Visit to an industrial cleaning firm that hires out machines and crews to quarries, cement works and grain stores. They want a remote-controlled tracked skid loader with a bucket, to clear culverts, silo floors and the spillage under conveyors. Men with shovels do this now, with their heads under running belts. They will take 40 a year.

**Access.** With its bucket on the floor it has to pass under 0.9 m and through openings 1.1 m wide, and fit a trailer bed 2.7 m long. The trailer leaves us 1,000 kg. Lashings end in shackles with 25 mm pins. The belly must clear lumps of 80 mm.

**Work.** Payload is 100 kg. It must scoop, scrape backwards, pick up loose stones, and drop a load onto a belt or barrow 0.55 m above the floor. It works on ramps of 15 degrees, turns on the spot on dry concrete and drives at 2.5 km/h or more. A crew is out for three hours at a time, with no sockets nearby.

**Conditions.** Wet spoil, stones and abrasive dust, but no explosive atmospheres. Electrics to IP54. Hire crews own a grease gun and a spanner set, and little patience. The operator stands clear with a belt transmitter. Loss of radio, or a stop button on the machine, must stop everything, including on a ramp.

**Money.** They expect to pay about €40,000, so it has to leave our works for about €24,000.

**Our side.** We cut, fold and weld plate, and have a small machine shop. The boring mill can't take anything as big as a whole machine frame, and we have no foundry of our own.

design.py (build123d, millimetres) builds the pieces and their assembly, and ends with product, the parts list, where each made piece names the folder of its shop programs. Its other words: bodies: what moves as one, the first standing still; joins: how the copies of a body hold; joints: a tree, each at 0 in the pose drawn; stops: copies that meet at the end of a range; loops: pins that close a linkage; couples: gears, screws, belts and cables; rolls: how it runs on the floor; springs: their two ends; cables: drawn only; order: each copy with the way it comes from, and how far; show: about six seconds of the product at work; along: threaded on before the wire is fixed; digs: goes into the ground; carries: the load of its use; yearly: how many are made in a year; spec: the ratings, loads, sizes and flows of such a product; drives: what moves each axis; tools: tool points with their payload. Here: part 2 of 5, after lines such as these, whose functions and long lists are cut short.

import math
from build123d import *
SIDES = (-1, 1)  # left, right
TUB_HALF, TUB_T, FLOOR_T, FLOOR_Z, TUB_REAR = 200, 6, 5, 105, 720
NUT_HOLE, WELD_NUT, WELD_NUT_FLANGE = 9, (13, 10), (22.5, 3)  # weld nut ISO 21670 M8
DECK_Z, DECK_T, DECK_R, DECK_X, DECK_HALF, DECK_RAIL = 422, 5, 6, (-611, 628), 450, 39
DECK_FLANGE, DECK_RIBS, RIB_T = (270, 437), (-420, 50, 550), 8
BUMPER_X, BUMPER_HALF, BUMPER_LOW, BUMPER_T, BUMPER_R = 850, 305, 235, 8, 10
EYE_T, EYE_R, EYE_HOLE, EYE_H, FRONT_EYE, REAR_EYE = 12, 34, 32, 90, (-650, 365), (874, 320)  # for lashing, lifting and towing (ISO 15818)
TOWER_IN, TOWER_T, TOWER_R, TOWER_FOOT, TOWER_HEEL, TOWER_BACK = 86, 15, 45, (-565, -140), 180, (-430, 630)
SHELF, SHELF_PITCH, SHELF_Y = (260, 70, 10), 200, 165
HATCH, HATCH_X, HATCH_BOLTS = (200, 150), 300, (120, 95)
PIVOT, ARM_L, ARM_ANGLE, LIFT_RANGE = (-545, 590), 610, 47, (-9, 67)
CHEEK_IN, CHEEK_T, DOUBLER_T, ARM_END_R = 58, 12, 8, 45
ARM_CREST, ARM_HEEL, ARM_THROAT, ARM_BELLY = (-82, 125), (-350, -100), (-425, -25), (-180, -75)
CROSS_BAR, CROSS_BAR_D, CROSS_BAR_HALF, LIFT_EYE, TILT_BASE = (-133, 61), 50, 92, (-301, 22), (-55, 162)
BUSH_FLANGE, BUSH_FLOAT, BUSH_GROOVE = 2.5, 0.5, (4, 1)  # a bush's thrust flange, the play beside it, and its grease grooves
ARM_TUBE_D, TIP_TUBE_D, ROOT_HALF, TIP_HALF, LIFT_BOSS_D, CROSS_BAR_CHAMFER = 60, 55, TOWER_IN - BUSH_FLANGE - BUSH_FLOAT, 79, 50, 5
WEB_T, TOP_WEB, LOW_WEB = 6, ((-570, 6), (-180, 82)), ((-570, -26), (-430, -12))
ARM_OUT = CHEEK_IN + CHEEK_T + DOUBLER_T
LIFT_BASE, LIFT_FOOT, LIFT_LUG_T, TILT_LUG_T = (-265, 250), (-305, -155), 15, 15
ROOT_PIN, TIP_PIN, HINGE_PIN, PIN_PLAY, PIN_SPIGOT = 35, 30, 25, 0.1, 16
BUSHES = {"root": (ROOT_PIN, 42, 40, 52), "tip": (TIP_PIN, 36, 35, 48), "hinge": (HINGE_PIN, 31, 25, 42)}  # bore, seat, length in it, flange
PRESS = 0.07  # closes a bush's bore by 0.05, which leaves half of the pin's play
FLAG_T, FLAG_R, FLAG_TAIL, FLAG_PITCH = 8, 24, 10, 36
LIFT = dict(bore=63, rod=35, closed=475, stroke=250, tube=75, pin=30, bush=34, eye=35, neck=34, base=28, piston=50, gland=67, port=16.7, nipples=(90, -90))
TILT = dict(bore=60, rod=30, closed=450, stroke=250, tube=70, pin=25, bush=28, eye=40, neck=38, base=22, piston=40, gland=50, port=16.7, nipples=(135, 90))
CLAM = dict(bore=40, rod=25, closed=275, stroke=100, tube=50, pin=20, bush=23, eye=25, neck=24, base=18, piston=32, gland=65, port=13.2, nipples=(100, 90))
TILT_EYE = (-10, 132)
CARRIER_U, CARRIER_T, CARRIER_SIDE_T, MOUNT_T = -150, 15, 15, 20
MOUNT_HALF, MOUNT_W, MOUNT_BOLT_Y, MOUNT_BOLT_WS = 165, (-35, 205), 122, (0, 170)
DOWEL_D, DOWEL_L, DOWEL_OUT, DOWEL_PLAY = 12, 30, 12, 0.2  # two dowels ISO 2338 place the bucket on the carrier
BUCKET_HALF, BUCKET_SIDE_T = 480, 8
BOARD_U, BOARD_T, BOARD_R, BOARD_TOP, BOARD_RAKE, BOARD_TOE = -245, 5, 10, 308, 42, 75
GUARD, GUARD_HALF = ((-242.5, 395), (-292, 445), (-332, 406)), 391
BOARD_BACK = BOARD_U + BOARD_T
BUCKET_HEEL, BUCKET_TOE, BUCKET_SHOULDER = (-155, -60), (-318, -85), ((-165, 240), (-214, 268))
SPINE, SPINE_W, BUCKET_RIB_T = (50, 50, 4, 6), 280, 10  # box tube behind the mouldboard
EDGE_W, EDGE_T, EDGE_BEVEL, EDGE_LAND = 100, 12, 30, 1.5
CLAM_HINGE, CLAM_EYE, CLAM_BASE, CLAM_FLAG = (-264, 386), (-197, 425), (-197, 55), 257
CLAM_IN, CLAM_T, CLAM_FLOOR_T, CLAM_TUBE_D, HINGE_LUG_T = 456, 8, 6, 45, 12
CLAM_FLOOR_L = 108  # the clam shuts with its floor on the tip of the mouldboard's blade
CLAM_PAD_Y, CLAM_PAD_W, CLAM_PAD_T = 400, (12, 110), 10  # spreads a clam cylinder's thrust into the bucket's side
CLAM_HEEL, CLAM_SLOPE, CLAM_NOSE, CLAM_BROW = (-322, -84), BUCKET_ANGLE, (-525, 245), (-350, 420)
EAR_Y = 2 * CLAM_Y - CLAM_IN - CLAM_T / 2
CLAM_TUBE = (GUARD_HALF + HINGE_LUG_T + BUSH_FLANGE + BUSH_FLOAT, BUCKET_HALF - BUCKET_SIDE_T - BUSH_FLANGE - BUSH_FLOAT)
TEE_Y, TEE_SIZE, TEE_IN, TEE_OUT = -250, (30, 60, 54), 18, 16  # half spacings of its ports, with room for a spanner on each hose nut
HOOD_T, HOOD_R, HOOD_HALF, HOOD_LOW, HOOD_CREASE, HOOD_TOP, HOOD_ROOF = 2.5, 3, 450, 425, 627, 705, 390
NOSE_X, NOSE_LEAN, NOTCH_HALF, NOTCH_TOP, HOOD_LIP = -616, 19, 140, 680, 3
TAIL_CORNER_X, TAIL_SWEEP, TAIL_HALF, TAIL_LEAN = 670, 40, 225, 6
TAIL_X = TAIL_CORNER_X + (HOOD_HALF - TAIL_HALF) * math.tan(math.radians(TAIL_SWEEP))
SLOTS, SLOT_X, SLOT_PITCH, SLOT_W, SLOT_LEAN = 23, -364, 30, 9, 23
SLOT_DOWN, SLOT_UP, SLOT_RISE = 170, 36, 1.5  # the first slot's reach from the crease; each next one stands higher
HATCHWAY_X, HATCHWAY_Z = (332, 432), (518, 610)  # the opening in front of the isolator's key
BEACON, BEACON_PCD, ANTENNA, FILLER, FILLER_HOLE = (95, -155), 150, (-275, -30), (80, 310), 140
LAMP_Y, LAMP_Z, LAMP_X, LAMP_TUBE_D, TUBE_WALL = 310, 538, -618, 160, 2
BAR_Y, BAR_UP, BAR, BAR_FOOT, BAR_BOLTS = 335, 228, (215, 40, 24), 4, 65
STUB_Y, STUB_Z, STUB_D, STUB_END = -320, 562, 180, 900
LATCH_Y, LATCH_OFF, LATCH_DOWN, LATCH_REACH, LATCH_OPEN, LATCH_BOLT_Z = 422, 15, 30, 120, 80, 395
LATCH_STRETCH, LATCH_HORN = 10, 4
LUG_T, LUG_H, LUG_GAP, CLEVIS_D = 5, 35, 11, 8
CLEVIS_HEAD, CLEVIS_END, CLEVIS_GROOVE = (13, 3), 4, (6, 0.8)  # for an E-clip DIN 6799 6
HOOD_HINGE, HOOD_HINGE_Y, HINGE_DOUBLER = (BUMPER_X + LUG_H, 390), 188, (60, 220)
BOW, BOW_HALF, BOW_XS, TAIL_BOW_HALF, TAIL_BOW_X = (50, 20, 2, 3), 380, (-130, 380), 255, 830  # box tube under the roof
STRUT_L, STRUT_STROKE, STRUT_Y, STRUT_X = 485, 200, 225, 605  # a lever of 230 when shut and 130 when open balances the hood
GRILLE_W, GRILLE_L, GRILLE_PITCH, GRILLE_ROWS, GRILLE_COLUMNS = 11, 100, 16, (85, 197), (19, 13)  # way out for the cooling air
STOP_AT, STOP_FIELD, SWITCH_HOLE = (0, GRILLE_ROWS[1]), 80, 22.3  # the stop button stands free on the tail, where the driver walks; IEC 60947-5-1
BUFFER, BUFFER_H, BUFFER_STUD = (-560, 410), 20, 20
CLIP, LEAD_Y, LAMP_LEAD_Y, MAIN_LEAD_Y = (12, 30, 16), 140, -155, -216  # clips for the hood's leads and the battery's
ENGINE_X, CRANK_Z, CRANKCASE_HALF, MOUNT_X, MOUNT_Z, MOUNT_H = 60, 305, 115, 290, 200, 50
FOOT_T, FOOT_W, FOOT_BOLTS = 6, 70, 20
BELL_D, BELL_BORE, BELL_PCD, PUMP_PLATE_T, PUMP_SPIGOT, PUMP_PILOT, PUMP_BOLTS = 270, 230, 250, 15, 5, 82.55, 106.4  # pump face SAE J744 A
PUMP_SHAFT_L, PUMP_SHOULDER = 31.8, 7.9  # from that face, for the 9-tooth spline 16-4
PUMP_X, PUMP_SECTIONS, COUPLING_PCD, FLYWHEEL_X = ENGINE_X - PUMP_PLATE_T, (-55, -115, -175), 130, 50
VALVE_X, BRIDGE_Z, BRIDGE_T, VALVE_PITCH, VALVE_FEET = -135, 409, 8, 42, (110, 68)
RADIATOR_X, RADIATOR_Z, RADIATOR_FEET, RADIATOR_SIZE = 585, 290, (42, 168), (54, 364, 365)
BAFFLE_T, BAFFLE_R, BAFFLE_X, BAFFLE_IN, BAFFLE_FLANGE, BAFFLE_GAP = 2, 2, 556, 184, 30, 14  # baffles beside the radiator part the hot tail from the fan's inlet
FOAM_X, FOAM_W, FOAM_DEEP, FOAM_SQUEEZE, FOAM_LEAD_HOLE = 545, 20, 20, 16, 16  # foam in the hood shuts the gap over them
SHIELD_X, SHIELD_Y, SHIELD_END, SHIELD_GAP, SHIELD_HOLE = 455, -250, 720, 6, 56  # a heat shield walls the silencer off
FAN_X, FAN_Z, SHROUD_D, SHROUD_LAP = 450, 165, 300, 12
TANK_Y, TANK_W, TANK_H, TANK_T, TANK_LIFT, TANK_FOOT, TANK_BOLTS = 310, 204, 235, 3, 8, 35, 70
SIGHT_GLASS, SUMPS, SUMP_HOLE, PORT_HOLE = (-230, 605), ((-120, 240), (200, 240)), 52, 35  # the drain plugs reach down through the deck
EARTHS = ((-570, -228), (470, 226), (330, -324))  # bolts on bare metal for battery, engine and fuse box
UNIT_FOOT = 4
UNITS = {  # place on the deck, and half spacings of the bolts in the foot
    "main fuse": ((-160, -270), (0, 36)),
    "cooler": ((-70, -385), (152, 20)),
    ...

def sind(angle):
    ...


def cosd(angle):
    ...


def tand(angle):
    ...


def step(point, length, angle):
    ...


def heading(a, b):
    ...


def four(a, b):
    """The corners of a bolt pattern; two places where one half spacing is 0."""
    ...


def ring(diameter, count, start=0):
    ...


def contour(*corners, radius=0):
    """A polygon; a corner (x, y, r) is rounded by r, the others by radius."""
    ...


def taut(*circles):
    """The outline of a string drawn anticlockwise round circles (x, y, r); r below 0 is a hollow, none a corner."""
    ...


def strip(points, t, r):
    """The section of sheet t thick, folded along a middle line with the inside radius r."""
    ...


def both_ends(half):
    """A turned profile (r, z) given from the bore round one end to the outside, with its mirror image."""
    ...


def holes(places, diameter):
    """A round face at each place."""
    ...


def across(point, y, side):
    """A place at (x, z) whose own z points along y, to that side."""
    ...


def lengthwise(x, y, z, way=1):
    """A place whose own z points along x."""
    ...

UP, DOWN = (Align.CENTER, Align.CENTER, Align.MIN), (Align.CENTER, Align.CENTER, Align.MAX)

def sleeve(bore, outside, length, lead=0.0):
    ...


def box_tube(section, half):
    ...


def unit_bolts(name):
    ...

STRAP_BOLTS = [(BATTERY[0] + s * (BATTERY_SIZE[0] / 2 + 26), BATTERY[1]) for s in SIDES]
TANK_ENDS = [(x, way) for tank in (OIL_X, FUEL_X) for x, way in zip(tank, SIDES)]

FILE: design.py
TANK_FEET = [(x + way * (TANK_FOOT - 12), TANK_Y + s * TANK_BOLTS) for x, way in TANK_ENDS for s in SIDES]
DECK_BOLTS = [*STRAP_BOLTS, *TANK_FEET, *EARTHS, *((BUFFER[0], s * BUFFER[1]) for s in SIDES), *(p for name in UNITS for p in unit_bolts(name))]
DECK_NUTS = {s: [p for p in DECK_BOLTS if p[1] * s > 0] for s in SIDES}


def deck(side):
    """A deck over one track, with its rail folded down along the side and across the front."""
    z, low, y = DECK_Z - DECK_T / 2, DECK_Z - DECK_RAIL, DECK_HALF - DECK_T / 2
    front = DECK_X[0] - DECK_R - DECK_T / 2
    with BuildPart() as part:
        with BuildSketch(Plane.YZ.offset(DECK_X[0])):
            add(strip([(side * TUB_HALF, z), (side * y, z), (side * y, low)], DECK_T, DECK_R))
        extrude(amount=DECK_X[1] - DECK_X[0])
        with BuildSketch(Plane.XZ.offset(-side * DECK_FLANGE[0])):
            add(strip([(DECK_X[0] + 10, z), (front, z), (front, low)], DECK_T, DECK_R))
        extrude(amount=-side * (DECK_FLANGE[1] - DECK_FLANGE[0]))
        with BuildSketch(Plane.XY.offset(DECK_Z)):  # for the equipment's weld nuts and the tanks' drains
            add([*holes(DECK_NUTS[side], NUT_HOLE), *holes([p for p in SUMPS if p[1] * side > 0], SUMP_HOLE)])
        extrude(amount=-DECK_T, mode=Mode.SUBTRACT)
        with Locations(lengthwise(front, side * LATCH_Y, LATCH_BOLT_Z)):
            Cylinder(4.5, DECK_T, mode=Mode.SUBTRACT)
    return part.part


def make_left_deck():
    return deck(-1)


def make_right_deck():
    return deck(1)


def make_deck_rib():
    reach = DECK_HALF - DECK_T - DECK_R - TUB_HALF - TUB_T
    with BuildPart() as rib:
        with BuildSketch(Plane.YZ):
            add(contour((0, 0), (0, -57), (reach, -20, 5), (reach, 0)))
        extrude(amount=RIB_T / 2, both=True)
    return rib.part


def make_bumper():
    x, top, low = BUMPER_X - BUMPER_T / 2, DECK_Z - BUMPER_T / 2, BUMPER_LOW + BUMPER_T / 2
    with BuildPart() as bumper:
        with BuildSketch(Plane.XZ):
            add(strip([(DECK_X[1] + 2, top), (x, top), (x, low), (TUB_REAR, low)], BUMPER_T, BUMPER_R))
        extrude(amount=BUMPER_HALF, both=True)
        with BuildSketch(Plane.XY.offset(DECK_Z)):  # way for the cooling air
            with Locations((DECK_X[1], 0)):
                RectangleRounded(2 * (TUB_REAR - DECK_X[1] - 15), 2 * (TUB_HALF - 10), 15)
        extrude(amount=-BUMPER_T, mode=Mode.SUBTRACT)
        with BuildSketch(Plane.YZ.offset(BUMPER_X)):  # slots for the eyes, in line with the tub's sides
            with Locations(*[(s * (TUB_HALF + TUB_T - EYE_T / 2), REAR_EYE[1]) for s in SIDES]):
                Rectangle(EYE_T + 0.4, EYE_H + 0.4)
        extrude(amount=-BUMPER_T, mode=Mode.SUBTRACT)
    return bumper.part


def make_bumper_end():
    x, top, low = BUMPER_X - BUMPER_T, DECK_Z - BUMPER_T, BUMPER_LOW + BUMPER_T
    with BuildPart() as end:
        with BuildSketch(Plane.XZ):
            add(contour((DECK_X[1] + 2, top), (DECK_X[1] + 2, 355, 10), (TUB_REAR, low), (x, low, BUMPER_R + 1), (x, top, BUMPER_R + 1)))
        extrude(amount=DECK_T / 2, both=True)
    return end.part


def make_belly_cover():
    with BuildPart() as cover:
        with BuildSketch():
            RectangleRounded(2 * HATCH_BOLTS[0] + 36, 2 * HATCH_BOLTS[1] + 36, 18)
            add(holes(four(*HATCH_BOLTS), 9), mode=Mode.SUBTRACT)
        extrude(amount=-FLOOR_T)
    return cover.part


# ---------------------------------------------------------------- Arm

LIFT_FLAG = -140


def arm_holes():
    return [*holes([(0, 0)], ARM_TUBE_D + 0.3), *holes([CROSS_BAR], CROSS_BAR_D + 0.3), *holes([LIFT_EYE], LIFT_BOSS_D + 0.3)]


def crest(inset=0):
    return ARM_CREST[0] - 5, ARM_CREST[1] - 26, 25 - inset


def make_arm_cheek():
    with BuildPart() as cheek:
        with BuildSketch(Plane.XZ):
            add(taut((0, 0, ARM_END_R), (5, 38, 25), crest(), (-ARM_L, 0, ARM_END_R), (ARM_THROAT[0] - 8, ARM_THROAT[1] - 20, -20), (ARM_HEEL[0] + 5, ARM_HEEL[1] + 14, 14),
                     (ARM_BELLY[0] - 8, ARM_BELLY[1] + 50, 50)))
            add([*arm_holes(), *holes([(-ARM_L, 0)], TIP_TUBE_D + 0.3)], mode=Mode.SUBTRACT)
            add(holes([step(LIFT_EYE, FLAG_PITCH, LIFT_FLAG)], 9), mode=Mode.SUBTRACT)  # room for the flag bolt's tip
        extrude(amount=CHEEK_T / 2, both=True)
    return cheek.part


def make_arm_doubler():
    with BuildPart() as doubler:
        with BuildSketch(Plane.XZ):
            add(taut((0, 0, ARM_END_R - 6), (5, 38, 19), crest(6), (*LIFT_EYE, 60)))
            add([*arm_holes(), *holes([step(LIFT_EYE, FLAG_PITCH, LIFT_FLAG)], 8)], mode=Mode.SUBTRACT)
        extrude(amount=DOUBLER_T / 2, both=True)
    return doubler.part


def web(ends):
    with BuildPart() as plate:
        with BuildSketch():
            Rectangle(round(math.dist(*ends)), 2 * CHEEK_IN, align=(Align.MIN, Align.CENTER))
        extrude(amount=WEB_T / 2, both=True)
    return plate.part


def make_top_web():
    return web(TOP_WEB)


def make_low_web():
    return web(LOW_WEB)


TAB_FLAG = -85


def make_tilt_tab():
    """Hollow behind for the hood's brow at full lift, and in front for the cylinder's barrel."""
    x, z = TILT_BASE
    with BuildPart() as tab:
        with BuildSketch(Plane.XZ):
            add(taut((0, 0, ARM_TUBE_D / 2 + 12), (x + 52, z - 57, -32), (x, z, 27), (x - 50, z - 32, -20), (*CROSS_BAR, CROSS_BAR_D / 2 + 12)))
            add([*arm_holes()[:2], *holes([TILT_BASE], TILT["pin"]), *holes([step(TILT_BASE, FLAG_PITCH, TAB_FLAG)], 8)], mode=Mode.SUBTRACT)
        extrude(amount=TILT_LUG_T / 2, both=True)
    return tab.part


def pivot_tube(outside, half, bush):
    """A tube bored through for a bush in each end, with a grease nipple between them."""
    seat = BUSHES[bush][1]
    with BuildPart() as tube:
        with BuildSketch(Plane.XZ):
            add(contour(*both_ends([(seat / 2, half - 0.8), (seat / 2 + 0.8, half), (outside / 2 - 1, half), (outside / 2, half - 1)])))
        revolve(axis=Axis.Z)
        with Locations(lengthwise(0, 0, 0)):  # M8 x 1
            Cylinder(4, outside, align=UP, mode=Mode.SUBTRACT)
    return tube.part


def make_root_tube():
    return pivot_tube(ARM_TUBE_D, ROOT_HALF, "root")


def make_tip_tube():
    return pivot_tube(TIP_TUBE_D, TIP_HALF, "tip")


def make_clam_tube():
    return pivot_tube(CLAM_TUBE_D, (CLAM_TUBE[1] - CLAM_TUBE[0]) / 2, "hinge")


def bush(name):
    """Its flange lies under z = 0. A groove along the bore leads the grease to a ring groove, and on to the flange."""
    (bore, seat, length, flange), (wide, deep) = BUSHES[name], BUSH_GROOVE
    r, out, middle = bore / 2, (seat + PRESS) / 2, (length - BUSH_FLANGE) / 2
    with BuildPart() as part:
        with BuildSketch(Plane.XZ):
            add(contour((r, 0.5 - BUSH_FLANGE), (r + 0.5, -BUSH_FLANGE), (flange / 2, -BUSH_FLANGE), (flange / 2, 0), (out, 0), (out, length - 0.5), (out - 0.5, length), (r + 0.5, length),
                        (r, length - 0.5), (r, middle + wide / 2), (r + deep, middle + wide / 2), (r + deep, middle - wide / 2), (r, middle - wide / 2)))
        revolve(axis=Axis.Z)
        with BuildSketch(Plane.XY.offset(-BUSH_FLANGE)):
            Rectangle(r + 0.8 * deep, wide - 1, align=(Align.MIN, Align.CENTER))
        extrude(amount=BUSH_FLANGE + length, mode=Mode.SUBTRACT)
    return part.part


def make_root_bush():
    return bush("root")


def make_tip_bush():
    return bush("tip")


def make_clam_bush():
    return bush("hinge")


def make_cross_bar():
    with BuildPart() as bar:
        Cylinder(CROSS_BAR_D / 2, 2 * CROSS_BAR_HALF)
        chamfer(bar.edges().filter_by(GeomType.CIRCLE), CROSS_BAR_CHAMFER)
    return bar.part


def make_lift_boss():
    return sleeve(LIFT["pin"], LIFT_BOSS_D, ARM_OUT - LIFT["eye"] / 2 - 0.5, 0.8)


def pin(diameter, length):
    """A hardened pin under z = 0, with the spigot for its flag above."""
    r = (diameter - PIN_PLAY) / 2
    with BuildPart() as part:
        with BuildSketch(Plane.XZ):
            add(contour((0, -length), (r - 1.5, -length), (r, 3 - length), (r, 0), (PIN_SPIGOT / 2, 0), (PIN_SPIGOT / 2, FLAG_T + 4), (PIN_SPIGOT / 2 - 1, FLAG_T + 5), (0, FLAG_T + 5)))
        revolve(axis=Axis.Z)
    return part.part


LIFT_LUG_OUT, TILT_LUG_OUT = LIFT["eye"] / 2 + 0.5 + LIFT_LUG_T, TILT["eye"] / 2 + 0.5 + TILT_LUG_T
CARRIER_OUT, EAR_IN = TIP_HALF + BUSH_FLANGE + BUSH_FLOAT + CARRIER_SIDE_T, EAR_Y - CLAM_T / 2


def make_root_pin():
    return pin(ROOT_PIN, 2 * (TOWER_IN + TOWER_T) + 4)


def make_lift_base_pin():
    return pin(LIFT["pin"], 2 * LIFT_LUG_OUT + 4)


def make_lift_rod_pin():
    return pin(LIFT["pin"], 2 * ARM_OUT + 4)


def make_tip_pin():
    return pin(TIP_PIN, 2 * CARRIER_OUT + 4)


def make_tilt_pin():
    return pin(TILT["pin"], 2 * TILT_LUG_OUT + 4)


def make_clam_hinge_pin():
    return pin(HINGE_PIN, BUCKET_HALF - GUARD_HALF + 4)


def make_clam_cylinder_pin():
    return pin(CLAM["pin"], CLAM_IN + CLAM_T - EAR_IN + 4)


def make_pin_flag():
    with BuildPart() as flag:
        with BuildSketch():
            add(taut((0, 0, FLAG_R), (FLAG_PITCH, 0, FLAG_TAIL + 2)))
            add([*holes([(0, 0)], PIN_SPIGOT + 0.3), *holes([(FLAG_PITCH, 0)], 9)], mode=Mode.SUBTRACT)
        extrude(amount=FLAG_T)
    return flag.part


def port_xs(size):
    return size["neck"] + size["base"] + 4, size["closed"] - size["neck"] - 12 - size["gland"]


def eye_nipple(size, end):
    """The seat of the grease nipple on a barrel's eye (0) or a rod's (1)."""
    return Location((end * size["closed"], 0, 0), (0, 90 - size["nipples"][end], 0)) * Pos(0, 0, size["pin"])


def cylinder_eye(size, end):
    x, way = end * size["closed"], 1 - 2 * end
    with BuildPart() as eye:
        with BuildSketch(Plane.XZ):
            with Locations((x, 0)):
                Circle(size["pin"])
            with Locations((x + way * size["neck"] / 2, 0)):
                Rectangle(size["neck"], 1.6 * size["pin"])
            add(holes([(x, 0)], size["bush"]), mode=Mode.SUBTRACT)
        extrude(amount=size["eye"] / 2, both=True)
        with Locations(eye_nipple(size, end)):  # M8 x 1
            Cylinder(6, 2, align=DOWN)
            Cylinder(4, size["pin"], align=DOWN, mode=Mode.SUBTRACT)
    return eye.part


def eye_bush(size):
    """With a grease hole toward +x."""
    with BuildPart() as part:
        Cylinder(size["bush"] / 2, size["eye"])
        Cylinder(size["pin"] / 2, size["eye"], mode=Mode.SUBTRACT)
        with Locations(lengthwise(0, 0, 0)):
            Cylinder(2, size["bush"], align=UP, mode=Mode.SUBTRACT)
    return part.part


def cylinder_barrel(size):
    """A bought double-acting cylinder: the rear pin at the origin, the rod toward +x, the ports up."""
    neck, r, front = size["neck"], size["tube"] / 2, size["closed"] - size["neck"] - 12
    floor, gland = neck + size["base"], front - size["gland"]
    with BuildPart() as barrel:
        with BuildSketch():
            add(contour((neck, 0), (floor, 0), (floor, size["bore"] / 2), (gland, size["bore"] / 2), (gland, size["rod"] / 2 + 0.05), (front, size["rod"] / 2 + 0.05), (front, r - 2),
                        (front - 2, r), (front - 9, r), (front - 9, r - 1), (front - 10, r - 1), (front - 10, r), (neck + 2, r), (neck, r - 2)))
        revolve(axis=Axis.X)
        with Locations(*[(x, 0, r + 10) for x in port_xs(size)]):
            Cylinder(size["port"] / 2 + 4, 14, align=DOWN)
            Hole(size["port"] / 2, 12)
        add(cylinder_eye(size, 0))
    return barrel.part


def cylinder_rod(size):
    tail, end = size["neck"] + size["base"], size["closed"] - size["neck"] + 2
    with BuildPart() as rod:
        with BuildSketch():
            add(contour((tail, 0), (end, 0), (end, size["rod"] / 2), (tail + size["piston"], size["rod"] / 2), (tail + size["piston"], size["bore"] / 2 - 0.05), (tail, size["bore"] / 2 - 0.05)))
        revolve(axis=Axis.X)
        add(cylinder_eye(size, 1))
    return rod.part


def elbow(thread, deep, flats, tail):
    """A screwed hose elbow: thread below z = 0, the hose leaving toward +x."""
    with BuildPart() as part:
        Cylinder(thread / 2, deep, align=DOWN)
        with BuildSketch():
            RegularPolygon(flats / 2, 6, major_radius=False)
        extrude(amount=6)
        with Locations((0, 0, 6)):
            Box(tail + 2, tail + 2, tail + 4, align=UP)
        with Locations(lengthwise(0, 0, 9 + tail / 2)):
            Cylinder(tail / 2, 1.8 * tail, align=UP)
    return part.part


def make_holding_valve():
    """Screwed into the port of a cylinder's loaded side."""
    with BuildPart() as valve:
        Cylinder(LIFT["port"] / 2, 10, align=DOWN)
        Box(40, 34, 40, align=UP)
        with Locations(lengthwise(0, 0, 22)):
            Cylinder(10, 42, align=UP)
        with Locations((0, 0, 40)):
            Cylinder(7, 12, align=UP)
    return valve.part


# ---------------------------------------------------------------- Carrier, bucket and clam

CARRIER_BACK = CARRIER_U + CARRIER_T
MOUNT_BOLTS = [(s * MOUNT_BOLT_Y, w) for s in SIDES for w in MOUNT_BOLT_WS]
MOUNT_DOWELS = [(s * MOUNT_BOLT_Y, sum(MOUNT_BOLT_WS) / 2) for s in SIDES]
EYE_FLAG, TIP_FLAG, HINGE_FLAG = 180, 180, -90


def mount_plate(thickness, hole, dowel):
    with BuildPart() as plate:
        with BuildSketch(Plane.YZ):
            with Locations((0, sum(MOUNT_W) / 2)):
                RectangleRounded(2 * MOUNT_HALF, MOUNT_W[1] - MOUNT_W[0], 12)
            add([*holes(MOUNT_BOLTS, hole), *holes(MOUNT_DOWELS, dowel)], mode=Mode.SUBTRACT)
        extrude(amount=thickness)
    return plate.part


def make_carrier_plate():
    return mount_plate(CARRIER_T, 17.5, DOWEL_D + DOWEL_PLAY)


def make_bucket_mount():
    return mount_plate(MOUNT_T, 16, DOWEL_D)


def make_dowel():
    with BuildPart() as dowel:
        Cylinder(DOWEL_D / 2, DOWEL_L, align=UP)
        chamfer(dowel.edges().filter_by(GeomType.CIRCLE), 1.2)
    return dowel.part


def make_carrier_side():
    with BuildPart() as side:
        with BuildSketch(Plane.XZ):
            add(taut((CARRIER_BACK, MOUNT_W[0] + 5), (0, 0, 40), (CARRIER_BACK, 95)))
            add([*holes([(0, 0)], TIP_PIN), *holes([step((0, 0), FLAG_PITCH, TIP_FLAG)], 8)], mode=Mode.SUBTRACT)
        extrude(amount=CARRIER_SIDE_T / 2, both=True)
    return side.part


def make_carrier_lug():
    with BuildPart() as lug:
        with BuildSketch(Plane.XZ):
            add(taut((CARRIER_BACK, 55), (*TILT_EYE, 27), (CARRIER_BACK, MOUNT_W[1] - 10)))
            add([*holes([TILT_EYE], TILT["pin"]), *holes([step(TILT_EYE, FLAG_PITCH, EYE_FLAG)], 8)], mode=Mode.SUBTRACT)
        extrude(amount=TILT_LUG_T / 2, both=True)
    return lug.part


KNEE, RAKE = (BOARD_U + BOARD_T / 2, 0), 270 - BOARD_RAKE


def make_mouldboard():
    half = BUCKET_HALF - BUCKET_SIDE_T
    with BuildPart() as board:
        with BuildSketch(Plane.XZ):
            add(strip([step(KNEE, BOARD_TOE, RAKE), KNEE, *GUARD], BOARD_T, BOARD_R))
        extrude(amount=half, both=True)
        with BuildSketch(Plane.YZ):  # the spill guard ends at the hinge lugs
            for s in SIDES:
                add(contour((s * GUARD_HALF, BOARD_TOP, 5), (s * (half + 1), BOARD_TOP), (s * (half + 1), 500), (s * GUARD_HALF, 500)))
        extrude(amount=-400, mode=Mode.SUBTRACT)
    return board.part


def make_cutting_edge():
    """Lies on z = 0 and cuts toward -x."""
    with BuildPart() as edge:
        with BuildSketch(Plane.XZ):
            add(contour((0, 0), (EDGE_W, 0), (EDGE_W, EDGE_T), ((EDGE_T - EDGE_LAND) / tand(EDGE_BEVEL), EDGE_T), (0, EDGE_LAND)))
        extrude(amount=CLAM_IN, both=True)
    return edge.part


def make_bucket_side():
    with BuildPart() as side:
        with BuildSketch(Plane.XZ):
            add(contour((*BUCKET_TOE, 8), (*BUCKET_HEEL, 15), (*BUCKET_SHOULDER[0], 10), (*BUCKET_SHOULDER[1], 10), (CLAM_HINGE[0] + 38, CLAM_HINGE[1] + 32, 28), (CLAM_HINGE[0] - 31, CLAM_HINGE[1] + 32, 20)))
            add([*holes([CLAM_HINGE], HINGE_PIN), *holes([step(CLAM_HINGE, FLAG_PITCH, HINGE_FLAG)], 8)], mode=Mode.SUBTRACT)
        extrude(amount=BUCKET_SIDE_T / 2, both=True)
    return side.part


def make_bucket_spine():
    return box_tube(SPINE, GUARD_HALF)


def make_bucket_rib():
    u, top = CARRIER_U - MOUNT_T, SPINE_W - SPINE[1] / 2
    with BuildPart() as rib:
        with BuildSketch(Plane.XZ):
            add(contour((BOARD_BACK, 12), (u, MOUNT_W[0] + 10), (u, MOUNT_W[1] - 10), (BOARD_BACK + SPINE[0] - 8, top), (BOARD_BACK, top)))
        extrude(amount=BUCKET_RIB_T / 2, both=True)
    return rib.part


def make_hinge_lug():
    back = BOARD_BACK + SPINE[0] + 4
    with BuildPart() as lug:
        with BuildSketch(Plane.XZ):
            add(taut((BOARD_BACK, SPINE_W - 50), (back - 6, SPINE_W - 24, 6), (back - 6, SPINE_W + 24, 6), (*CLAM_HINGE, 30), (BOARD_U - 25, BOARD_TOP + 6), (BOARD_BACK, BOARD_TOP + 6)))
            add(holes([CLAM_HINGE], HINGE_PIN), mode=Mode.SUBTRACT)
        extrude(amount=HINGE_LUG_T / 2, both=True)
    return lug.part


def make_clam_pad():
    with BuildPart() as pad:
        with BuildSketch(Plane.YZ):
            RectangleRounded(BUCKET_HALF - BUCKET_SIDE_T - CLAM_PAD_Y, CLAM_PAD_W[1] - CLAM_PAD_W[0], 4)
        extrude(amount=CLAM_PAD_T)
    return pad.part


def make_clam_lug():
    """Carries the base of a clam cylinder"""
    bolt, u = step(CLAM_BASE, FLAG_PITCH, -90), BOARD_BACK + CLAM_PAD_T
    with BuildPart() as lug:
        with BuildSketch(Plane.XZ):
            add(taut((u, CLAM_PAD_W[0]), (*bolt, 13), (*CLAM_BASE, 21), (u, CLAM_BASE[1] + 21)))
            add([*holes([CLAM_BASE], CLAM["pin"]), *holes([bolt], 8)], mode=Mode.SUBTRACT)
        extrude(amount=CLAM_T / 2, both=True)
    return lug.part


def ear_holes():
    return [*holes([CLAM_HINGE], CLAM_TUBE_D + 0.3), *holes([CLAM_EYE], CLAM["pin"])]


CLAM_LIP = step(CLAM_HEEL, 2 * EDGE_W, 180 - CLAM_SLOPE)


def make_clam_side():
    u, toe = BOARD_U - 2, step(KNEE, BOARD_TOE + 3, RAKE)
    heel = [step(CLAM_LIP, EDGE_W + CLAM_FLOOR_L - 3, -CLAM_SLOPE), step(toe, BOARD_T / 2 - 1, RAKE + 90), step(toe, BOARD_T / 2 + 1.5, RAKE - 90)]  # along the blade, and round the board's toe
    with BuildPart() as side:
        with BuildSketch(Plane.XZ):
            add(contour((*CLAM_LIP, 3), *heel, (u, 0, 12), (u, CLAM_HINGE[1]), (CLAM_HINGE[0], CLAM_BROW[1]), (*CLAM_BROW, 30), (*CLAM_NOSE, 20)))
            add(taut((*CLAM_HINGE, 36), (*CLAM_EYE, 24)))
            add(ear_holes(), mode=Mode.SUBTRACT)
        extrude(amount=CLAM_T / 2, both=True)
    return side.part


def make_clam_ear():
    bolt = step(CLAM_EYE, FLAG_PITCH, CLAM_FLAG)
    with BuildPart() as ear:
        with BuildSketch(Plane.XZ):
            add(taut((*CLAM_HINGE, 34), (*bolt, 14), (*CLAM_EYE, 24)))
            add([*ear_holes(), *holes([bolt], 8)], mode=Mode.SUBTRACT)
        extrude(amount=CLAM_T / 2, both=True)
    return ear.part


def make_clam_floor():
    with BuildPart() as floor:
        with BuildSketch():
            Rectangle(CLAM_FLOOR_L, 2 * CLAM_IN, align=(Align.MIN, Align.CENTER))
        extrude(amount=CLAM_FLOOR_T)
    return floor.part


def make_tee_block():
    """Shares the two clam hoses between both cylinders"""
    with BuildPart() as block:
        Box(*TEE_SIZE, align=(Align.MIN, Align.CENTER, Align.CENTER))
        with Locations(*[across((18, s * TEE_OUT), 0, 1) for s in SIDES]):
            Cylinder(7, TEE_SIZE[1] + 30)
        with Locations(*[lengthwise(TEE_SIZE[0], s * TEE_IN, 0) for s in SIDES]):
            Cylinder(8, 16, align=UP)
    return block.part


# ---------------------------------------------------------------- Hood

HOOD_SECTION = [(-HOOD_HALF, HOOD_LOW), (-HOOD_HALF, HOOD_CREASE), (-HOOD_ROOF, HOOD_TOP), (HOOD_ROOF, HOOD_TOP), (HOOD_HALF, HOOD_CREASE), (HOOD_HALF, HOOD_LOW)]
SHOULDER = heading(HOOD_SECTION[1], HOOD_SECTION[2])


def hood_section(inset):
    """The hood's cross section (y, z), so far inside its skin."""
    y, top = HOOD_HALF - inset, HOOD_TOP - inset
    crease, roof = HOOD_CREASE - inset * tand((90 - SHOULDER) / 2), HOOD_ROOF - inset * tand(SHOULDER / 2)
    return [(-y, HOOD_LOW), (-y, crease), (-roof, top), (roof, top), (y, crease), (y, HOOD_LOW)]


def nose_x(z):
    return NOSE_X + (z - HOOD_LOW) * tand(NOSE_LEAN)


def tail_x(y, z):
    return min(TAIL_X, TAIL_CORNER_X + (HOOD_HALF - abs(y)) * tand(TAIL_SWEEP)) + (z - HOOD_LOW) * tand(TAIL_LEAN)


def hood_facet(k):
    """The outer face of facet k, with x along the hood and y across the facet, and its width."""
    a, b = HOOD_SECTION[k : k + 2]
    way = heading(a, b)
    return Plane((0, *a), x_dir=(1, 0, 0), z_dir=(0, -sind(way), cosd(way))), math.dist(a, b)


def half_slot(x, start, back, reach, lean):
    """The part of a vent slot on one facet: square across the bend, then leaning, with a round end."""
    half, way = SLOT_W / 2 / cosd(SLOT_LEAN), math.copysign(1, reach)
    angle = 90 * way - lean * way
    end = step((x, start + way * back), abs(reach) / cosd(SLOT_LEAN), angle)
    tips = [(*step(end, s * way * SLOT_W / 2, angle + 90), SLOT_W / 2) for s in (1, -1)]
    return contour((x - half, start), (x - half, start + way * back), *tips, (x + half, start + way * back), (x + half, start))


def make_hood_shell():
    backs = [0, *((HOOD_R + HOOD_T) * tand(turn / 2) for turn in (90 - SHOULDER, SHOULDER, SHOULDER, 90 - SHOULDER)), 0]
    with BuildPart() as shell:
        with BuildSketch(Plane.YZ.offset(NOSE_X - 10)):
            add(strip(hood_section(HOOD_T / 2), HOOD_T, HOOD_R))
        extrude(amount=tail_x(0, HOOD_TOP) - NOSE_X + 20)
        for k in range(5):
            plane, width = hood_facet(k)
            a, b = HOOD_SECTION[k : k + 2]
            rows = [(0, a), (backs[k], a), (width - backs[k + 1], b), (width, b)]
            rows = [row for row, before in zip(rows, [None, *rows]) if row != before]
            with BuildSketch(plane):
                add(contour((-700, 0), *((nose_x(p[1]) - HOOD_LIP, v) for v, p in rows), (-700, width)))
                if k == 2:
                    rows[2:2] = [(HOOD_ROOF + s * TAIL_HALF, (s * TAIL_HALF, HOOD_TOP)) for s in SIDES]
                    with Locations((0, HOOD_ROOF)):
                        add([*holes([FILLER], FILLER_HOLE), *holes([ANTENNA], 16.5), *holes([BEACON], 22)])
                        add(holes([(BEACON[0] + x, BEACON[1] + y) for x, y in ring(BEACON_PCD, 3)], 6.6))
                else:
                    up = 1 if k < 2 else -1  # the way of y across this facet
                    reach, start = (-SLOT_DOWN if k in (0, 4) else SLOT_UP), (width if k in (0, 3) else 0)
                    add([half_slot(SLOT_X + i * SLOT_PITCH, start, backs[1], up * (reach + i * SLOT_RISE), math.copysign(SLOT_LEAN, reach)) for i in range(SLOTS)])
                if k == 0:
                    with Locations((sum(HATCHWAY_X) / 2, sum(HATCHWAY_Z) / 2 - HOOD_LOW)):
                        RectangleRounded(HATCHWAY_X[1] - HATCHWAY_X[0], HATCHWAY_Z[1] - HATCHWAY_Z[0], 4)
                add(contour((1000, 0), *((tail_x(*p) + HOOD_LIP, v) for v, p in rows), (1000, width)))
            extrude(amount=-2 * HOOD_T, mode=Mode.SUBTRACT)
    return shell.part


def up_nose(z):
    return (z - HOOD_LOW) / cosd(NOSE_LEAN)


def make_hood_nose():
    """Drawn flat, outer face on z = 0."""
    rim = [(y, max(up_nose(z), 1), 5 if z > HOOD_LOW else 0) for y, z in hood_section(HOOD_T + 0.1)]
    with BuildPart() as nose:
        with BuildSketch():
            add(contour(*rim, (NOTCH_HALF, 1, 5), (NOTCH_HALF, up_nose(NOTCH_TOP), 12), (-NOTCH_HALF, up_nose(NOTCH_TOP), 12), (-NOTCH_HALF, 1, 5)))
            for s in SIDES:  # behind the lamps and light bars
                add(holes([(s * LAMP_Y, up_nose(LAMP_Z))], 130), mode=Mode.SUBTRACT)
                add([*holes([(s * BAR_Y + x, BAR_UP) for x in (-BAR_BOLTS, BAR_BOLTS)], 6.6), *holes([(s * BAR_Y, BAR_UP)], 14)], mode=Mode.SUBTRACT)
        extrude(amount=-HOOD_T)
    return nose.part


TAIL = Plane((TAIL_X, 0, HOOD_LOW), x_dir=(cosd(TAIL_LEAN), 0, -sind(TAIL_LEAN)), z_dir=(sind(TAIL_LEAN), 0, cosd(TAIL_LEAN)))
TAIL_FACE = Plane(TAIL.origin, x_dir=(0, 1, 0), z_dir=TAIL.x_dir)
TAIL_BEND = math.degrees(math.atan(tand(TAIL_SWEEP) * cosd(TAIL_LEAN)))


def tail_corner(side):
    """The outer face of a cut corner of the tail."""
    return Plane((TAIL_X, side * TAIL_HALF, HOOD_LOW), x_dir=TAIL.z_dir, z_dir=TAIL.x_dir * cosd(TAIL_BEND) + Vector(0, side * sind(TAIL_BEND), 0))


def grille(columns, field=0):
    """Two rows of upright slots, too narrow for a finger; the upper one leaves a field blank in its middle."""
    slot = contour(*((i * GRILLE_W / 2, j * GRILLE_L / 2) for i, j in ((-1, -1), (1, -1), (1, 1), (-1, 1))), radius=GRILLE_W / 2)
    places = [((k - (columns - 1) / 2) * GRILLE_PITCH, row) for k in range(columns) for row in GRILLE_ROWS]
    return [Pos(x, row) * slot for x, row in places if row == GRILLE_ROWS[0] or abs(x) >= field / 2]


def make_hood_tail():
    bend = (-HOOD_T / 2, TAIL_HALF - HOOD_T / 2 * tand(TAIL_BEND / 2))
    end = step(bend, 310, 90 + TAIL_BEND)
    with BuildPart() as tail:
        with BuildSketch(TAIL.offset(-40)):
            add(strip([(end[0], -end[1]), (bend[0], -bend[1]), bend, end], HOOD_T, HOOD_R))
        extrude(amount=360)
        split(bisect_by=Plane.XY.offset(HOOD_LOW), keep=Keep.TOP)
        split(bisect_by=Plane.XY.offset(HOOD_TOP - HOOD_T - 0.2), keep=Keep.BOTTOM)
        for side in SIDES:
            plane, (low, crease, roof) = tail_corner(side), hood_section(HOOD_T + 0.3)[:2:-1]
            rim = [(low[0], low[1] - 10), crease, step(roof, 10, 180 - SHOULDER), (520, 720), (520, 410)]
            flat = [tuple(plane.to_local_coords(Vector(tail_x(y, z), side * y, z)))[:2] for y, z in rim]
            with BuildSketch(plane.offset(1)):
                add(contour(flat[0], (*flat[1], 5), *flat[2:]))
                if side * STUB_Y > 0:  # way out for the exhaust
                    add(holes([tuple(plane.to_local_coords(Vector(tail_x(STUB_Y, STUB_Z), STUB_Y, STUB_Z)))[:2]], STUB_D - 30))
            extrude(amount=-2 * HOOD_T, mode=Mode.SUBTRACT)
        corner = tail_corner(1)
        with BuildSketch(TAIL_FACE):  # radiator grilles and the stop button's hole
            add([*grille(GRILLE_COLUMNS[0], STOP_FIELD), *holes([STOP_AT], SWITCH_HOLE)])
        with BuildSketch(Plane(corner.origin - corner.y_dir * 120, x_dir=-corner.y_dir, z_dir=corner.z_dir)):
            add(grille(GRILLE_COLUMNS[1]))
        extrude(amount=-HOOD_T, mode=Mode.SUBTRACT)
    return tail.part


def make_hinge_doubler():
    """Backs a hinge ear inside the tail"""
    with BuildPart() as doubler:
        with BuildSketch():
            RectangleRounded(*HINGE_DOUBLER, 8, align=(Align.CENTER, Align.MIN))
        extrude(amount=-LUG_T)
    return doubler.part


def shroud(diameter, length, normal):
    """A tube along z, square at z = 0 and mitred at the other end."""
    with BuildPart() as tube:
        with BuildSketch():
            Circle(diameter / 2)
            Circle(diameter / 2 - TUBE_WALL, mode=Mode.SUBTRACT)
        extrude(amount=length + diameter)
        split(bisect_by=Plane((0, 0, length), z_dir=normal), keep=Keep.BOTTOM)
    return tube.part


LAMP_TUBE_L, STUB_L = nose_x(LAMP_Z) - LAMP_X, STUB_END - tail_x(STUB_Y, STUB_Z)


def make_lamp_tube():
    return shroud(LAMP_TUBE_D, LAMP_TUBE_L, (tand(NOSE_LEAN), 0, 1))


def make_exhaust_stub():
    return shroud(STUB_D, STUB_L, (tand(TAIL_LEAN), tand(TAIL_SWEEP), 1))


def make_hood_bow():
    return box_tube(BOW, BOW_HALF)


def make_tail_bow():
    return box_tube(BOW, TAIL_BOW_HALF)


ROOF_IN = HOOD_TOP - HOOD_T
UNDER_BOW = ROOF_IN - BOW[1] - CLIP[2] / 2

def make_hood_seal():
    """At its free size, from the heat shield over the radiator and down the right side"""
    outer, inner, left = hood_section(HOOD_T)[3:], hood_section(HOOD_T + FOAM_DEEP)[3:], SHIELD_Y + BAFFLE_T + 1
    top, low, half = ROOF_IN - FOAM_DEEP, RADIATOR_Z + RADIATOR_SIZE[2] - FOAM_SQUEEZE, BAFFLE_IN - 3
    with BuildPart() as seal:
        with BuildSketch(Plane.YZ):
            add(contour((left, ROOF_IN), *((*p, HOOD_R) for p in outer[:2]), outer[2], *inner[::-1], (half, top), (half, low), (-half, low), (-half, top), (left, top)))
            add(holes([(LEAD_Y, UNDER_BOW)], FOAM_LEAD_HOLE), mode=Mode.SUBTRACT)
        extrude(amount=FOAM_W)
    return seal.part


def make_cable_clip():
    """The leads pass along x."""
    with BuildPart() as clip:
        with BuildSketch(Plane.YZ):
            with Locations((0, CLIP[2] / 2)):
                RectangleRounded(*CLIP[1:], 3)
                RectangleRounded(CLIP[1] - 4, CLIP[2] - 4, 1, mode=Mode.SUBTRACT)
        extrude(amount=CLIP[0] / 2, both=True)
    return clip.part


def make_hood_foot():
    with BuildPart() as foot:
        with BuildSketch():
            Rectangle(50, 2 * (HOOD_HALF - HOOD_T - BUFFER[1]) - 20)
        extrude(amount=LUG_T)
    return foot.part


def make_small_lug():
    """Stands on z = 0, for the hood's hinges and gas springs"""
    with BuildPart() as lug:
        with BuildSketch(Plane.XZ):
            add(taut((-18, 0), (18, 0), (0, LUG_H, 12)))
            add(holes([(0, LUG_H)], CLEVIS_D + 0.3), mode=Mode.SUBTRACT)
        extrude(amount=LUG_T / 2, both=True)
    return lug.part


def make_hood_ear():
    """About the hinge"""
    seat = [(tail_x(0, z) - HOOD_HINGE[0], z - HOOD_HINGE[1]) for z in (HOOD_LOW + 85, HOOD_LOW + 4)]
    with BuildPart() as ear:
        with BuildSketch(Plane.XZ):
            add(taut((0, 0, 16), (seat[0][0] + 8, seat[0][1]), *seat))
            Circle(CLEVIS_D / 2 + 0.15, mode=Mode.SUBTRACT)
        extrude(amount=(LUG_GAP - 1) / 2, both=True)
    return ear.part


CLEVIS_GRIP = LUG_GAP + 2 * LUG_T + 0.3


def make_clevis_pin():
    r, z, (head, high), (groove, width) = CLEVIS_D / 2, -CLEVIS_GRIP, CLEVIS_HEAD, CLEVIS_GROOVE
    with BuildPart() as part:
        with BuildSketch(Plane.XZ):
            add(contour((0, z - CLEVIS_END), (r - 0.5, z - CLEVIS_END), (r, z - CLEVIS_END + 0.5), (r, z - width), (groove / 2, z - width), (groove / 2, z), (r, z), (r, 0),
                        (head / 2, 0), (head / 2, high - 0.5), (head / 2 - 0.5, high), (0, high)))
        revolve(axis=Axis.Z)
    return part.part


def make_e_clip():
    with BuildPart() as clip:
        with BuildSketch():
            Circle(6.15)
            Circle(3, mode=Mode.SUBTRACT)
            Rectangle(7, 5.26, align=(Align.MIN, Align.CENTER), mode=Mode.SUBTRACT)
        extrude(amount=0.7)
    return clip.part


def strut_eye(x, way):
    with BuildPart() as eye:
        with BuildSketch(Plane.XZ):
            with Locations((x + way * 6, 0)):
                SlotOverall(28, 16)
            add(holes([(x, 0)], CLEVIS_D + 0.1), mode=Mode.SUBTRACT)
        extrude(amount=5, both=True)
    return eye.part


def make_strut_tube():
    with BuildPart() as tube:
        with BuildSketch():
            add(contour((18, 0), (26, 0), (26, 7.1), (34 + STRUT_STROKE, 7.1), (34 + STRUT_STROKE, 4.1), (262, 4.1), (262, 9, 2), (18, 9, 3)))
        revolve(axis=Axis.X)
        add(strut_eye(0, 1))
    return tube.part


def strut_rod(locking):
    with BuildPart() as rod:
        if locking:
            with Locations(lengthwise(STRUT_L - 22, 0, 0)):  # locking tube: it springs aside at full stroke, and props the hood
                Cylinder(11, STRUT_STROKE, align=DOWN)
                Cylinder(9.5, STRUT_STROKE, align=DOWN, mode=Mode.SUBTRACT)
                Cylinder(11, 2, align=UP)
        with Locations(lengthwise(28 + STRUT_STROKE, 0, 0)):
            Cylinder(4, STRUT_L - STRUT_STROKE - 44, align=UP)
            Cylinder(7, 6, align=UP)
        add(strut_eye(STRUT_L, -1))
    return rod.part


def make_latch_base():
    reach = DECK_X[0] - DECK_R - DECK_T - LATCH_PIVOT[0]
    with BuildPart() as base:
        with BuildSketch(Plane.XZ):
            add(taut((0, 0, 8), (10, -16), (reach, -16), (reach, 4)))
        extrude(amount=11, both=True)
        with Locations((10, 0, 0)):
            Box(40, 15, 60, align=(Align.MAX, Align.CENTER, Align.CENTER), mode=Mode.SUBTRACT)
        with Locations(lengthwise(10, 0, LATCH_BOLT_Z - LATCH_PIVOT[1])):
            Cylinder(4, reach, align=UP, mode=Mode.SUBTRACT)
        with Locations(across((0, 0), 0, 1)):
            Cylinder(3, 22)
    return base.part


def make_latch_strap():
    """A rubber draw strap with a ball and a T handle, along z from its pin, as it is stretched into its keeper."""
    with BuildPart() as strap:
        with BuildSketch(Plane.XZ):
            add(contour((0, 5), (6, 5), (6, 25), (11, 55), (11, 90), (6, 105), (6, LATCH_REACH), (12, LATCH_REACH, 3), (12, LATCH_REACH + 16, 6), (5.5, LATCH_REACH + 18), (5.5, LATCH_REACH + 32), (0, LATCH_REACH + 32)))
        revolve(axis=Axis.Z)
        with Locations(across((0, LATCH_REACH + 33), 0, 1)):
            Cylinder(7, 50)
        with Locations(across((0, 0), 0, 1)):
            Cylinder(9, 14)
            Cylinder(3.1, 14, mode=Mode.SUBTRACT)
    return strap.part


def make_latch_keeper():
    """A fork whose horns cup the strap's ball."""
    with BuildPart() as keeper:
        with BuildSketch(Plane.XZ):
            add(contour((LATCH_OFF, LATCH_REACH - 10), (LATCH_OFF, LATCH_REACH), (-10, LATCH_REACH), (-14, LATCH_REACH + LATCH_HORN), (-17, LATCH_REACH + LATCH_HORN, 1), (-17, LATCH_REACH - 10, 8)))
        extrude(amount=14, both=True)
        with BuildSketch(Plane.XY.offset(LATCH_REACH - 10)):
            add(contour((-20, 6), (6, 6, 6), (6, -6, 6), (-20, -6)))
        extrude(amount=10 + LATCH_HORN, mode=Mode.SUBTRACT)
    return keeper.part


LATCH_PIVOT = step(step((NOSE_X, HOOD_LOW), LATCH_OFF, 180 - NOSE_LEAN), -LATCH_DOWN, 90 - NOSE_LEAN)


def make_hood_buffer():
    with BuildPart() as buffer:
        Cylinder(15, BUFFER_H, align=UP)
        fillet(buffer.edges().sort_by(Axis.Z)[-1], 3)
        Cylinder(4, BUFFER_STUD, align=DOWN)
    return buffer.part


def make_lamp_ring():
    """The rubber ring that holds a round lamp in its tube, at its free size; z points into the tube."""
    r = LAMP_TUBE_D / 2
    with BuildPart() as rubber:
        with BuildSketch(Plane.XZ):
            add(contour((50, -9, 2), (r - 1, -9, 6), (r - 1, 0), (r - TUBE_WALL + 1, 0), (r - TUBE_WALL + 1, 8), (r - TUBE_WALL - 1, 12), (50, 12)))
        revolve(axis=Axis.Z)
    return rubber.part


def make_lamp():
    with BuildPart() as lamp:
        with BuildSketch(Plane.XZ):
            add(contour((0, -10), (30, -10, 90), (50, -4), (50, 30, 10), (25, 55), (8, 55), (8, 70), (0, 70)))
        revolve(axis=Axis.Z)
    return lamp.part


def make_light_bar():
    with BuildPart() as bar:
        with BuildSketch(Plane.XY.offset(BAR_FOOT)):
            RectangleRounded(*BAR[:2], 10)
        extrude(amount=BAR[2] - BAR_FOOT)
        fillet(bar.edges().group_by(Axis.Z)[-1], 5)
        with BuildSketch(Plane.XY.offset(BAR[2])):  # smoked lens
            RectangleRounded(BAR[0] - 24, BAR[1] - 16, 5)
        extrude(amount=-1.5, mode=Mode.SUBTRACT)
        Cylinder(6, 24)
        with Locations(*four(BAR_BOLTS, 0)):
            Cylinder(10, BAR_FOOT, align=UP)
            Cylinder(3, 12, align=UP, mode=Mode.SUBTRACT)
    return bar.part


def make_beacon_base():
    with BuildPart() as base:
        with BuildSketch(Plane.XZ):
            add(contour((0, -14), (9, -14), (9, 0), (95, 0), (95, 10, 4), (71, 16), (0, 16)))
        revolve(axis=Axis.Z)
        with Locations(*ring(BEACON_PCD, 3)):
            Cylinder(3, 11.5, align=UP, mode=Mode.SUBTRACT)
    return base.part


def make_beacon_lens():
    with BuildPart() as lens:
        with BuildSketch(Plane.XZ):
            add(contour((69, 16), (65, 82, 16), (0, 84), (0, 81), (62, 79, 13), (66, 16)))
        revolve(axis=Axis.Z)
    return lens.part


def make_antenna():
    with BuildPart() as antenna:
        Cylinder(38, 7, align=UP)
        fillet(antenna.edges().sort_by(Axis.Z)[-1], 4)
        Cylinder(8, 16, align=DOWN)
    return antenna.part


# ---------------------------------------------------------------- Power unit

MOUNT_XS = [MOUNT_X + s * SHELF_PITCH / 2 for s in SIDES]
ENGINE_TAPS = [x - ENGINE_X + s * FOOT_BOLTS for x in MOUNT_XS for s in SIDES]
THROTTLE_AT, THROTTLE_BOLTS, GOVERNOR_D, GOVERNOR_L, GOVERNOR_SQUARE = (300, 190), 32, 14, 25, 8


def make_engine_block():
    """About the crankshaft at the face of the flywheel housing, with the fan toward +x."""
    with BuildPart() as engine:
        with Locations(lengthwise(0, 0, 0)):
            Cylinder(BELL_D / 2, 90, align=UP)
        for (x0, x1), half, (z0, z1), r in (((90, 390), CRANKCASE_HALF, (-75, 130), 12), ((115, 370), 95, (-175, -75), 25), ((110, 380), 75, (130, 250), 15),
                                            ((105, 385), 85, (250, 315), 10), ((120, 370), 55, (315, 362), 25), ((390, 415), 90, (-60, 215), 8)):
            with BuildSketch(Plane.XY.offset(z0)):  # crankcase, sump, cylinders, head, rocker cover, gear case
                with Locations(((x0 + x1) / 2, 0)):
                    RectangleRounded(x1 - x0, 2 * half, r)
            extrude(amount=z1 - z0)
        for x, y, z, d, length in ((90, -112, 100, 76, 150), (100, -120, 150, 40, 90), (300, -105, 170, 90, 115), (140, -105, 265, 48, 200), (130, 105, 280, 48, 294),
                                   (415, 0, FAN_Z, 90, 40), (365, 45, 330, 30, 50), (410, -70, 9, 30, 15)):
            with Locations(lengthwise(x, y, z)):  # starter and solenoid, alternator, both manifolds, water pump, coolant outlet and inlet
                Cylinder(d / 2, length, align=UP)
        with Locations((185, 100, 200)):  # injection pump with its stop solenoid
            Box(90, 50, 50)
        with Locations(across((275, 70), CRANKCASE_HALF, 1)):  # oil filter
            Cylinder(34, 65, align=UP)
        with Locations((400, 105, 240)):  # air inlet
            Box(40, 44, 90)
        with Locations(across((400, 215), 105, 1)):
            Cylinder(16, 40, align=UP)
        with Locations((170, 0, 362)):  # oil filler
            Cylinder(20, 10, align=UP)
        with BuildSketch(Plane.YZ.offset(FAN_X)):  # fan
            with Locations((0, FAN_Z)):
                with PolarLocations(0, 6, 30):
                    add(taut((30, 0, 12), (112, 0, 28)))
        extrude(amount=14)
        with Locations(lengthwise(0, 0, 0)):
            Cylinder(BELL_BORE / 2, 82, align=UP, mode=Mode.SUBTRACT)
            Cylinder(20.05, 420, align=UP, mode=Mode.SUBTRACT)
        with BuildSketch(Plane.YZ):
            add(holes(ring(BELL_PCD, 6), 8))
        extrude(amount=18, mode=Mode.SUBTRACT)
        with Locations(*[across((x, 0), s * CRANKCASE_HALF, s) for x in ENGINE_TAPS for s in SIDES]):
            Cylinder(5, 18, align=DOWN, mode=Mode.SUBTRACT)
        with Locations(across(THROTTLE_AT, 75, 1)):
            Cylinder(GOVERNOR_D / 2 + 0.05, GOVERNOR_L, align=DOWN, mode=Mode.SUBTRACT)
        with Locations(*[across((THROTTLE_AT[0], THROTTLE_AT[1] + s * THROTTLE_BOLTS), 75, 1) for s in SIDES]):
            Cylinder(4, 16, align=DOWN, mode=Mode.SUBTRACT)
    return engine.part


def make_crankshaft():
    with BuildPart() as shaft:
        with BuildSketch():
            add(contour((FLYWHEEL_X, 0), (440, 0), (440, 40), (434, 40), (429, 32), (424, 40), (415.2, 40), (415.2, 20), (81.8, 20), (81.8, 40), (78, 40), (78, 110), (FLYWHEEL_X, 110)))
        revolve(axis=Axis.X)
        with BuildSketch(Plane.YZ.offset(FLYWHEEL_X)):
            add(holes(ring(COUPLING_PCD, 3), 8))
        extrude(amount=14, mode=Mode.SUBTRACT)
    return shaft.part


def make_coupling():
    """Its hub reaches into the pump plate, over the whole of the pump's spline."""
    hub = PUMP_SHOULDER + 0.5 - PUMP_PLATE_T
    with BuildPart() as coupling:
        with BuildSketch():
            add(contour((hub, 0), (FLYWHEEL_X, 0), (FLYWHEEL_X, 78), (FLYWHEEL_X - 6, 78), (FLYWHEEL_X - 6, 48), (22, 48, 5), (22, 24), (hub, 24)))
        revolve(axis=Axis.X)
        with BuildSketch(Plane.YZ):
            add(holes(ring(COUPLING_PCD, 3), 9))
            RegularPolygon(8, 9)  # spline SAE A, 9 teeth
        extrude(amount=FLYWHEEL_X, both=True, mode=Mode.SUBTRACT)
    return coupling.part


def make_pump_plate():
    """z points to the engine from the pump's face."""
    r, spigot, top = BELL_D / 2, BELL_BORE / 2 - 0.05, PUMP_PLATE_T + PUMP_SPIGOT
    with BuildPart() as plate:
        with BuildSketch(Plane.XZ):
            add(contour((PUMP_PILOT / 2, 0.8), (PUMP_PILOT / 2 + 0.8, 0), (r - 1, 0), (r, 1), (r, PUMP_PLATE_T), (spigot, PUMP_PLATE_T), (spigot, top - 1), (spigot - 1, top), (PUMP_PILOT / 2, top)))
        revolve(axis=Axis.Z)
        with BuildSketch():
            add([*holes(ring(BELL_PCD, 6, 90), 9), *holes(four(0, PUMP_BOLTS / 2), 10)])
        extrude(amount=top, mode=Mode.SUBTRACT)
    return plate.part


def make_pump():
    with BuildPart() as pump:
        with BuildSketch(Plane.YZ):
            add(taut((PUMP_BOLTS / 2, 0, 13), (0, 0, 48), (-PUMP_BOLTS / 2, 0, 13), (0, 0, 48)))
            add(holes(four(PUMP_BOLTS / 2, 0), 11), mode=Mode.SUBTRACT)
        extrude(amount=-10)
        with Locations(lengthwise(0, 0, 0)):
            Cylinder(PUMP_PILOT / 2 - 0.03, 6, align=UP)
            Cylinder(36, -PUMP_SECTIONS[-1], align=DOWN)
        for x in PUMP_SECTIONS:
            with BuildSketch(Plane.YZ.offset(x)):
                RectangleRounded(80, 108, 18)
            extrude(amount=28, both=True)
            with Locations(across((x, 0), -40, -1)):  # G 1/2
                Cylinder(13, 18, align=UP)
        with Locations(across((PUMP_SECTIONS[1], 0), 40, 1)):  # G 1, common suction
            Cylinder(20, 14, align=UP)
        with Locations(lengthwise(6, 0, 0)):
            Cylinder(10.05, 190, align=DOWN, mode=Mode.SUBTRACT)
    return pump.part


def make_pump_shaft():
    with BuildPart() as shaft:
        with Locations(lengthwise(PUMP_SHOULDER, 0, 0)):
            Cylinder(10, 191.7, align=DOWN)
        with BuildSketch(Plane.YZ):
            RegularPolygon(7.95, 9)
        extrude(amount=PUMP_SHAFT_L)
    return shaft.part


def make_engine_foot():
    """About the top of its mount; the engine lies toward -y."""
    y, high = CRANKCASE_HALF + FOOT_T / 2 - SHELF_Y, CRANK_Z - MOUNT_Z - MOUNT_H
    with BuildPart() as foot:
        with BuildSketch(Plane.YZ):
            add(strip([(y, high + 18), (y, FOOT_T / 2), (24, FOOT_T / 2)], FOOT_T, 8))
        extrude(amount=FOOT_W / 2, both=True)
        Cylinder(5.5, 4 * FOOT_T, mode=Mode.SUBTRACT)
        with Locations(*[across((s * FOOT_BOLTS, high), y, 1) for s in SIDES]):
            Cylinder(5.5, FOOT_T, mode=Mode.SUBTRACT)
    return foot.part


def make_engine_mount():
    with BuildPart() as mount:
        with BuildSketch(Plane.XZ):
            add(contour((0, -10), (5, -10), (5, 0), (25, 0), (25, 4), (21, MOUNT_H / 2, 40), (25, MOUNT_H - 4), (25, MOUNT_H), (5, MOUNT_H), (5, MOUNT_H - 17), (0, MOUNT_H - 17)))
        revolve(axis=Axis.Z)
    return mount.part


def foot_plate(spacing, length, width):
    """The foot of a bought unit, with its M8 bolt holes."""
    with BuildPart() as foot:
        with BuildSketch():
            RectangleRounded(length, width, 6)
            add(holes(four(*spacing), 9), mode=Mode.SUBTRACT)
        extrude(amount=UNIT_FOOT)
    return foot.part


def make_governor_shaft():
    with BuildPart() as shaft:
        Cylinder(GOVERNOR_D / 2, GOVERNOR_L, align=DOWN)
        Box(GOVERNOR_SQUARE, GOVERNOR_SQUARE, GOVERNOR_SQUARE, align=UP)
    return shaft.part


def make_throttle_shaft():
    with BuildPart() as shaft:
        Cylinder(GOVERNOR_D / 2, GOVERNOR_L, align=UP)
        Box(GOVERNOR_SQUARE + 0.05, GOVERNOR_SQUARE + 0.05, GOVERNOR_SQUARE + 1, align=UP, mode=Mode.SUBTRACT)
    return shaft.part


def make_throttle():
    with BuildPart() as throttle:
        add(foot_plate((0, THROTTLE_BOLTS), 44, 86))
        Box(44, 36, 50, align=UP)
        Cylinder(GOVERNOR_D / 2 + 0.05, GOVERNOR_L, align=UP, mode=Mode.SUBTRACT)
    return throttle.part


def make_valve_bridge():
    with BuildPart() as bridge:
        with BuildSketch():
            RectangleRounded(SHELF[0], 2 * SHELF_Y + 50, 12)
            add([*holes(four(SHELF_PITCH / 2, SHELF_Y), 11), *holes(four(*VALVE_FEET), 8)], mode=Mode.SUBTRACT)
        extrude(amount=BRIDGE_T)
    return bridge.part
